**Kick-off: flat vacuum suction cup, small size**

Our customers build vacuum grippers that pick up small flat parts of plastic, glass, card and sheet metal. They need a flat suction cup that screws straight onto the gripper as a ready unit. We expect 100,000 a year, mostly as replacements.

Needs:
- Holding force of 4.0 N at -0.6 bar on smooth, flat work. Payload 0.2 kg in a slow, level lift, with a safety factor of 2.
- No coming apart under an 8 N axial pull.
- Gripping draws the work up by 0.8 to 1.5 mm, to a definite stop. Thin sheet must not be dished, and nothing hard may touch the work.
- It also seals on convex work down to 25 mm radius.
- Units stand at 15 mm pitch without touching, free or gripping, and can be changed there with ordinary hand tools.
- At most 21 mm from mounting face to free lip, and 2.5 g.
- It mates with a male M5 x 0.8 fitting: stud up to 5 mm long, flat gasket 5.5 mm inside and 7.5 mm outside, tightened to 1.5 N m.
- Vacuum comes through a hose of 2 mm bore. The passage through the unit must be no narrower.
- Work at -10 to 80 °C, with traces of oil on the sheet metal.
- The worn sealing face can be renewed by hand, without tools.

We are a vacuum components maker with our own machining, press, plastics and rubber shops and a toolroom. Outside suppliers cover castings, extrusions, springs, sintered parts, plating and printing.

The designer's answer:

**What the lift asks of the cup**

1. *Force.* 0.2 kg x 9.81 x 2 = 3.9 N, so the payload and the 4.0 N rating are the same demand. At -0.6 bar (0.06 N/mm²), 4.0 N needs 67 mm², a sealing edge of 9.2 mm. That leaves nothing for leaks or for the spring of the lip, so the edge must be larger. The 15 mm pitch is the upper limit.

2. *Other loads.* The 8 N pull tests the hold between sealing face and mounting. The 1.5 N m of tightening is the heaviest load on the mounting itself.

**A short skirt that lands on pads**

3. *Flat skirt, not bellows.* A bellows fold would fit under the height limit, but a useful fold closes by 2 to 3 mm, beyond the 1.5 mm allowed, and lets the work sway. A single conical skirt with a stop behind it gives a short, definite stroke.

4. *Lip size.* The sealing edge is 12.3 mm across and the rim 12.7 mm. The edge encloses 119 mm², so the ideal force is 119 x 0.06 = 7.1 N. I estimate 2 N to flatten the skirt, which leaves about 5 N before the work lifts off its stop.

5. *Stroke.* The stop lies 1.0 mm above the free lip. The skirt bends up by about 22 degrees to reach it, and the rim spreads to about 13.7 mm. At 15 mm pitch, 1.3 mm remains between neighbours.

6. *Skirt section.* It thins from about 1.2 mm at the root to 0.36 mm at the rim, so the rim follows the surface while the root returns it. On a 25 mm convex radius the surface falls away by 0.77 mm at the sealing edge, within the 1.0 mm stroke.

7. *Pads with grooves.* If the work landed on a plain floor and sealed there, vacuum would act only on the 4.0 mm central hole: 12.6 mm² x 0.06 = 0.75 N. Six pads, 0.6 mm high, 24 degrees wide and reaching 6.4 mm across, keep air paths open between them: 6 x 1.24 x 0.6 = 4.5 mm² at the hole, against the hose's 3.1 mm². Pads 0.3 mm high and 42 degrees wide would leave only 1.1 mm². The 5 N on the pads may squeeze them by 0.13 mm, which leaves 3.5 mm², less what the rubber bulges into the grooves. The pads also support thin sheet near the centre.

**Two pieces, so the worn one can be thrown away**

8. *Rubber on metal.* Rubber cannot hold an M5 thread at 1.5 N m, so the port needs a hard piece. Bonding rubber to it in the mould would hold well, but the worn face could not be renewed by hand. I choose a rubber cup snapped over a headed spigot.

9. *Cup material.* Nitrile of 55 Shore A stands oil, which natural rubber does not, and suits -10 to 80 °C.

10. *Connector material.* Aluminium 6061-T6. The connector has about 0.5 cm³, so it weighs 1.3 g; in steel it would weigh 3.9 g and break the mass limit alone. Plain nylon would be lighter, but the key torque in decision 14 stresses the spigot to 55 MPa in shear, too much for it.

**Holding and sealing the snap joint**

11. *Spigot and head.* The spigot is 5.5 mm across and 4.0 mm long, and ends in a 7.0 mm head with a square back. The rubber neck is moulded at 5.1 mm, so it is stretched by 8% and seals. The pocket for the head is also 0.4 mm undersize.

12. *Nip along the axis.* The outer edge of the head's back presses 0.2 mm into the rubber ledge and holds the collar against the hexagon. Beside the head the collar wall is about 1.4 mm thick, or 37 mm²; 8 N there is 0.2 MPa.

**Tightening where a spanner cannot swing**

13. *Hexagon.* 8 mm across flats. A 7 mm hexagon would be narrower than the 7.5 mm gasket. The end face is flat out to 7.7 mm and starts at the 5.2 mm countersink, so the whole gasket is carried.

14. *Key socket.* At 15 mm pitch the neighbours leave a spanner little swing. A 3 mm hexagon key therefore passes through the cup's 4.0 mm hole (the key is 3.5 mm over corners) into a socket in the connector. The socket is 7.8 mm deep, so the key bears in the body as well as the spigot. The spigot keeps a 1.0 mm wall at the socket's corners. With J = π/32 x (5.5⁴ - 3.5⁴) = 75 mm⁴, the shear is 1500 x 2.75 / 75 = 55 MPa, well within 6061-T6, which yields in shear at about 160 MPa.

15. *Port and air path.* The M5 thread is 5.5 mm long, enough for the 5 mm stud, in a tap hole 8.0 mm deep. A 3.1 mm bore and the socket join it to the cup: 7.5 mm² against the hose's 3.1 mm².

**Making**

- *Cup:* compression moulded in a multi-cavity tool, which 100,000 a year justifies. One plate forms the whole underside, so no parting line crosses the sealing edge. Two splits form the outside, because the 10.1 mm collar stands above a narrower waist. A stripper plate pushes the cup off the core, and the 5.1 mm neck stretches by 29% over the core's 6.6 mm head. The ledge is therefore a 30 degree ramp with 0.5 mm radii. Cold tumbling removes the flash.
- *Connector:* turned from drawn 8 mm hexagon bar, sawn to feeder lengths, on a bar-fed lathe with a sub-spindle. The bar supplies the spanner flats. One set-up cuts both ends, bore and thread and parts the piece off. The socket is broached afterwards; the bore has already removed most of the metal, so the broach cuts only the corners. It runs through to the tap hole, so no chips stay at a blind end. Tumbling finishes the piece.
- *Bought in:* bar and rubber compound only. The fitting, with its gasket and hose, belongs to the gripper.

**Assembly and change**

1. Gauge thread and socket; check that the bore is clear.
2. Inspect the lip for flash and tears.
3. Wet the neck of the cup with water.
4. Support the cup on its pads, clear of the lip, and push the connector in. The head's cone opens the neck; neither piece needs turning to a position.
5. Check that the collar meets the hexagon all round.
6. Test samples on glass at -0.6 bar.
7. On the gripper, tighten by spanner or by key through the cup. To renew the cup, pull it off and push on a new one.

**Check against the brief**

- 4.0 N at -0.6 bar: met by calculation, 7.1 N ideal and about 5 N on the pads; leakage to be tested.
- 0.2 kg, factor 2: met by the same calculation, 3.9 N needed; leakage to be tested. When rising at 1 g the payload halves to 0.1 kg.
- 8 N pull: low stress in the collar; hold of the snap to be tested.
- Draw-up of 0.8 to 1.5 mm: met on flat work, 1.0 mm.
- Nothing hard on the work: met, the metal sits 1.6 mm behind the pads.
- Thin sheet not dished: to be tested, since it is unsupported between pads and lip, and over grooves up to 2 mm wide.
- 25 mm convex radius: the lip reaches; sealing to be tested.
- 15 mm pitch: met, 13.7 mm across when gripping.
- Change with hand tools: access met, by the 3 mm key; its hold in the socket at full torque to be tested.
- Height: met, 18.4 mm of the 21 mm allowed. Mass: met, 1.8 g of 2.5 g.
- M5 fitting and gasket: met, with 5.5 mm of thread for the 5 mm stud and a face flat from 5.2 to 7.7 mm under the gasket. 1.5 N m: met in the spigot by calculation, 55 MPa; bearing of the key on the socket's corners to be tested.
- Passage no narrower than the hose: met with the lip free, 7.5 mm² against the hose's 3.1 mm². With the work landed it isn't shown: the six grooves total 4.5 mm² at the hole, or 3.5 mm² with the pads squeezed, before bulging and moulding tolerance. Work these out before release, and deepen the grooves if less than 3.1 mm² remains. Dirt can still block them.
- -10 to 80 °C and oil: within nitrile's usual range; lip stiffness at -10 °C to be tested.
- Renewal by hand: to be tested. The grip that resists 8 N also sets the effort of removal, which I expect to be 20 N or more.
- 100,000 a year: the chosen processes suit it, but the number of mould cavities and the cycle times have still to be worked out. The mould core needs polish and release agent, as the neck is strained hard on every cycle.

design.py (build123d, millimetres) builds the pieces and their assembly, and ends with product, the parts list, where each made piece names the folder of its shop programs. Its other words: bodies: what moves as one, the first standing still; joins: how the copies of a body hold; order: each copy with the way it comes from, and how far; show: about six seconds of the product at work; part_of: the larger machine; limbs: a latch, tab or flap that bends as part of its piece; yearly: how many are made in a year; spec: the ratings, loads, sizes and flows of such a product; tools: tool points with their payload; tolerances: datums, sizes and fits that matter, by piece.

FILE: design.py
"""Flat vacuum suction cup: a nitrile cup snapped on an aluminium connector with an M5 female port."""

from math import asin, cos, degrees, hypot, radians, sin, tan

from build123d import *


HEIGHT = 18.4  # free lip to mounting face
STROKE = 1.0
VACUUM_BAR = -0.6
RATED_N = 4.0  # holding force at that vacuum
PAYLOAD_KG = 0.2  # with a safety factor of 2
PULL_OFF_N = 2 * RATED_N  # proof load between cup and connector; a worn cup comes off by hand, at 20 N or more

# Connector
HEX_AF = 8.0  # spanner size 8, ISO 272
HEX_LENGTH = 10.0
HEX_CORNER_D = 9.0  # over the eased corners
HEX_CHAMFER = 30
FACE_D = 7.7  # flat end faces: the gasket land above, the collar's seat below
THREAD_D = 5.0  # port M5 x 0.8 - 6H, ISO 261
THREAD_PITCH = 0.8
THREAD_LENGTH = 5.5
PORT_SINK_D = 5.2
SINK_ANGLE = 90
TAP_HOLE_D = THREAD_D - THREAD_PITCH
TAP_HOLE_DEPTH = 8.0
DRILL_POINT = 140
BORE_D = 3.1
SPIGOT_D = 5.5  # leaves a wall of 1 at the socket's corners
SPIGOT_LENGTH = 4.0
HEAD_D = 7.0  # retaining head
HEAD_LENGTH = 1.8
HEAD_LAND = 0.7
HEAD_BREAK = 0.1  # spares the rubber
TIP_D = 5.0  # start of the lead-in cone
SOCKET_AF = 3.05  # for a 3 mm key, ISO 2936
SOCKET_DEPTH = HEAD_LENGTH + SPIGOT_LENGTH + HEX_LENGTH - TAP_HOLE_DEPTH  # through to the tap hole
SOCKET_SINK_D = 3.8

# Cup
CUP_HEIGHT = HEIGHT - HEX_LENGTH
COLLAR_D = 10.1  # one size for moulded and fitted; the spigot really swells it by 0.3
COLLAR_R = 0.6
BELLY_D = 9.8  # belly and waist are sized at their corners, before rounding
BELLY_Z = 3.5
BELLY_R = 2.5
WAIST_D = 8.6
WAIST_Z = 2.5
WAIST_R = 0.5
LIP_D = 12.7
LIP_Z = 0.3  # height of the rim's outer edge
SEAL_D = 12.3  # the edge that meets the work first
LIP_ANGLE = 52  # slope of the skirt where it runs into the rim
FLOOR_D = 7.0  # where the sealing face meets the floor
FLOOR_R = 0.8
HOLE_D = 4.0
PAD_COUNT = 6
PAD_D = 6.4
PAD_ANGLE = 24  # the grooves between total 4.5 mm² at the hole, more than the hose's bore
PAD_HEIGHT = 0.6  # also the depth of the air grooves
PAD_CORNER_R = 0.25
PAD_EDGE_R = 0.1
GRIP = 0.4  # neck and pocket are this much narrower than spigot and head: 8% of stretch seals the neck
NIP = 0.2  # the head's back presses this far into the ledge, and keeps the collar on its seat
LEDGE_ANGLE = 30  # a ramp, over which the neck strips off the mould's core
UNDERCUT_R = 0.5
NECK_LEAD_IN = 0.3

TIP_Z = CUP_HEIGHT - SPIGOT_LENGTH - HEAD_LENGTH
FLOOR_Z = STROKE + PAD_HEIGHT
NECK_D = SPIGOT_D - GRIP
POCKET_D = HEAD_D - GRIP
CORNER_DROP = (HEX_CORNER_D - FACE_D) / 2 * tan(radians(HEX_CHAMFER))

# The skirt bends about its root, midway between floor and waist, until its sealing edge lies level with the pads.
ROOT_R = (FLOOR_D + WAIST_D) / 4
ROOT_Z = (FLOOR_Z + WAIST_Z) / 2
SKIRT_LENGTH = hypot(SEAL_D / 2 - ROOT_R, ROOT_Z)
SKIRT_BEND = round(degrees(asin(ROOT_Z / SKIRT_LENGTH) - asin((ROOT_Z - STROKE) / SKIRT_LENGTH)), 1)
SECTOR_ANGLE = 45
SECTOR_LAP = 0.05  # of each sector over the next

POSE_TURN = 13


def corner(sketch, r, z):
    """The corner of a half section at that radius and height."""
    return sketch.vertices().sort_by_distance((r, z, 0))[0]


def make_connector():
    """Along z, with the underside of the hexagon at z = 0."""
    tip = -SPIGOT_LENGTH - HEAD_LENGTH
    with BuildPart() as connector:
        # turned outline: lead-in cone, head, spigot, chamfered body
        with BuildSketch(Plane.XZ) as section:
            with BuildLine():
                Polyline(
                    (0, tip), (TIP_D / 2, tip),
                    (HEAD_D / 2, -SPIGOT_LENGTH - HEAD_LAND), (HEAD_D / 2, -SPIGOT_LENGTH),
                    (SPIGOT_D / 2, -SPIGOT_LENGTH), (SPIGOT_D / 2, 0),
                    (FACE_D / 2, 0), (HEX_CORNER_D / 2, CORNER_DROP),
                    (HEX_CORNER_D / 2, HEX_LENGTH - CORNER_DROP), (FACE_D / 2, HEX_LENGTH),
                    (0, HEX_LENGTH), close=True)
            make_face()
            chamfer(corner(section, HEAD_D / 2, -SPIGOT_LENGTH), HEAD_BREAK)
        revolve(axis=Axis.Z)

        # flats of the drawn bar
        with BuildSketch(Plane.XY.offset(tip)):
            RegularPolygon(HEX_AF / 2, 6, major_radius=False)
        extrude(amount=HEX_LENGTH - tip, mode=Mode.INTERSECT)

        # port: countersunk thread, and the tap hole with its drill point
        with Locations((0, 0, HEX_LENGTH)):
            CounterSinkHole(THREAD_D / 2, PORT_SINK_D / 2, THREAD_LENGTH, SINK_ANGLE)
            Hole(TAP_HOLE_D / 2, TAP_HOLE_DEPTH)
        with Locations(Plane.XY.offset(HEX_LENGTH - TAP_HOLE_DEPTH)):
            CounterSinkHole(BORE_D / 2, TAP_HOLE_D / 2, BORE_D, DRILL_POINT)

        # air bore and key socket; broached through, it keeps no chips and lets the key bear in the body too
        with Locations(Plane((0, 0, tip), z_dir=(0, 0, -1))):
            CounterSinkHole(BORE_D / 2, SOCKET_SINK_D / 2, HEX_LENGTH - tip, SINK_ANGLE)
        with BuildSketch(Plane.XY.offset(tip)):
            RegularPolygon(SOCKET_AF / 2, 6, major_radius=False)
        extrude(amount=SOCKET_DEPTH, mode=Mode.SUBTRACT)
    return connector.part


def make_cup():
    """Along z, with the free lip on z = 0. Neck and pocket are drawn unstretched, and so reach into spigot and head."""
    rim, waist = (LIP_D / 2, LIP_Z), (WAIST_D / 2, WAIST_Z)
    ledge_z = CUP_HEIGHT - SPIGOT_LENGTH - NIP
    ledge = [(NECK_D / 2, ledge_z + (POCKET_D - NECK_D) / 2 * tan(radians(LEDGE_ANGLE))), (POCKET_D / 2, ledge_z)]
    with BuildPart() as cup:
        # waist, collar, neck, ledge, pocket, floor, sealing face, rim and skirt
        with BuildSketch(Plane.XZ) as section:
            with BuildLine():
                Polyline(
                    waist, (BELLY_D / 2, BELLY_Z), (COLLAR_D / 2, CUP_HEIGHT),
                    (NECK_D / 2, CUP_HEIGHT), *ledge,
                    (POCKET_D / 2, CUP_HEIGHT - SPIGOT_LENGTH - HEAD_LAND), (TIP_D / 2, TIP_Z),
                    (0, TIP_Z), (0, FLOOR_Z), (FLOOR_D / 2, FLOOR_Z), (SEAL_D / 2, 0), rim)
                TangentArc(rim, waist, tangent=(-cos(radians(LIP_ANGLE)), sin(radians(LIP_ANGLE))))
            make_face()
            fillet(corner(section, COLLAR_D / 2, CUP_HEIGHT), COLLAR_R)
            fillet(corner(section, BELLY_D / 2, BELLY_Z), BELLY_R)
            fillet(corner(section, *waist), WAIST_R)
            fillet(corner(section, FLOOR_D / 2, FLOOR_Z), FLOOR_R)
            fillet([corner(section, *end) for end in ledge], UNDERCUT_R)
            chamfer(corner(section, NECK_D / 2, CUP_HEIGHT), NECK_LEAD_IN)
        revolve(axis=Axis.Z)

        # support pads; the grooves between them keep the whole face under vacuum
        with BuildSketch(Plane.XY.offset(STROKE)) as pads:
            with PolarLocations(0, PAD_COUNT):
                half_width = PAD_D * tan(radians(PAD_ANGLE / 2))
                Polygon((0, 0), (PAD_D, -half_width), (PAD_D, half_width), align=None)
            Circle(PAD_D / 2, mode=Mode.INTERSECT)
            Circle(HOLE_D / 4, mode=Mode.SUBTRACT)  # parts the sectors; the air hole gives their inner edge
            fillet([v for v in pads.vertices() if hypot(v.X, v.Y) > HOLE_D / 2], PAD_CORNER_R)
        extrude(amount=2 * PAD_HEIGHT)  # on into the floor
        fillet(cup.edges(Select.LAST).group_by(Axis.Z)[0], PAD_EDGE_R)

        # air hole
        Hole(HOLE_D / 2, CUP_HEIGHT)
    return cup.part


def skirt_sector(k):
    """One eighth of the skirt, outside the floor and below the waist, bending up about its root."""
    x, y = cos(radians(k * SECTOR_ANGLE)), sin(radians(k * SECTOR_ANGLE))
    side = LIP_D / 2 * sin(radians(SECTOR_ANGLE / 2))
    inner = side - SECTOR_LAP if k % 2 else FLOOR_D / 2
    (x0, x1), (y0, y1) = [sorted((way * inner, way * LIP_D)) if way else (-side, side) for way in (round(x), round(y))]
    return {"name": f"stroke {k + 1}", "of": "Cup-1", "box": [[x0, y0, -STROKE], [x1, y1, WAIST_Z]],
            "at": [ROOT_R * x, ROOT_R * y, ROOT_Z], "axis": [y, -x, 0], "range": [0, SKIRT_BEND]}


SKIRT = [skirt_sector(k) for k in range(360 // SECTOR_ANGLE)]
FLAT = {sector["name"]: SKIRT_BEND for sector in SKIRT}
FREE = dict.fromkeys(FLAT, 0)

if __name__ == "__main__":
    assembly = Compound(children=[
        Location((0, 0, 0)) * make_cup(),  # Cup-1
        Location((0, 0, CUP_HEIGHT), (0, 0, POSE_TURN)) * make_connector(),  # Connector-1
    ])

product = {
    "name": "Flat vacuum suction cup",
    "yearly": 100000,
    "part_of": "vacuum gripper",
    "pieces": {
        "Cup": {"folder": "cup", "material": "rubber NBR", "finish": "#62676c rubber"},  # 55 Shore A
        "Connector": {
            "folder": "connector", "material": "aluminium 6061-T6", "finish": "aluminium",
            "threads": [{"male": False, "d": THREAD_D, "pitch": THREAD_PITCH,
                         "from": [0, 0, HEX_LENGTH], "to": [0, 0, HEX_LENGTH - THREAD_LENGTH]}]},
    },
    # Collar, floor and pads stay fast on the connector, which the gripper holds. Only the skirt moves.
    "bodies": {"cup": ["Cup-1", "Connector-1"]},
    "joins": [["Cup-1", "Connector-1", "snap"]],
    # Lip stroke: vacuum draws the work up by STROKE until it lands on the pads. The skirt flattens under about 2 N,
    # its rim spreads by 1 across, and on venting it springs back. Curved work bends it unevenly.
    # The skirt is one unbroken ring that stretches as it bends; its motion is given in eight sectors
    "limbs": SKIRT,
    "tools": [{"on": "Cup-1", "at": [0, 0, STROKE], "payload_kg": PAYLOAD_KG}],  # in the plane of the pads
    "order": [{"put": ["Cup-1"]}, {"put": ["Connector-1"], "from": [0, 0, 1], "travel": CUP_HEIGHT}],
    "show": 2 * [
        {"move": FLAT, "seconds": 0.8},  # grip
        {"move": FLAT, "seconds": 1.0},  # hold
        {"move": FREE, "seconds": 0.7},  # release
        {"move": FREE, "seconds": 0.5},
    ],
    "tolerances": {
        "Connector": {
            "general": "ISO 2768-mK",
            "features": [{"at": [SPIGOT_D / 2, 0, -SPIGOT_LENGTH / 2], "size": "h10", "ra": 1.6},
                         {"at": [HEAD_D / 2, 0, -SPIGOT_LENGTH - HEAD_LAND / 2], "size": "h10", "ra": 1.6},
                         {"at": [(PORT_SINK_D + FACE_D) / 4, 0, HEX_LENGTH], "place": 0.1, "ra": 1.6}]},
    },
    "spec": {
        "size": [LIP_D, LIP_D, HEIGHT],
        "grams": 1.8,
        "mates": [["Connector-1", "M5"]],
        "celsius": [-10, 80],
        "flows": [{"of": "air", "bar": VACUUM_BAR, "in": [0, 0, STROKE / 2], "out": [0, 0, HEIGHT - THREAD_PITCH], "bore": BORE_D}],
        "loads": [{"on": "Connector-1", "newtons": PULL_OFF_N, "way": [0, 0, 1], "at": [0, 0, HEIGHT]}],
    },
}
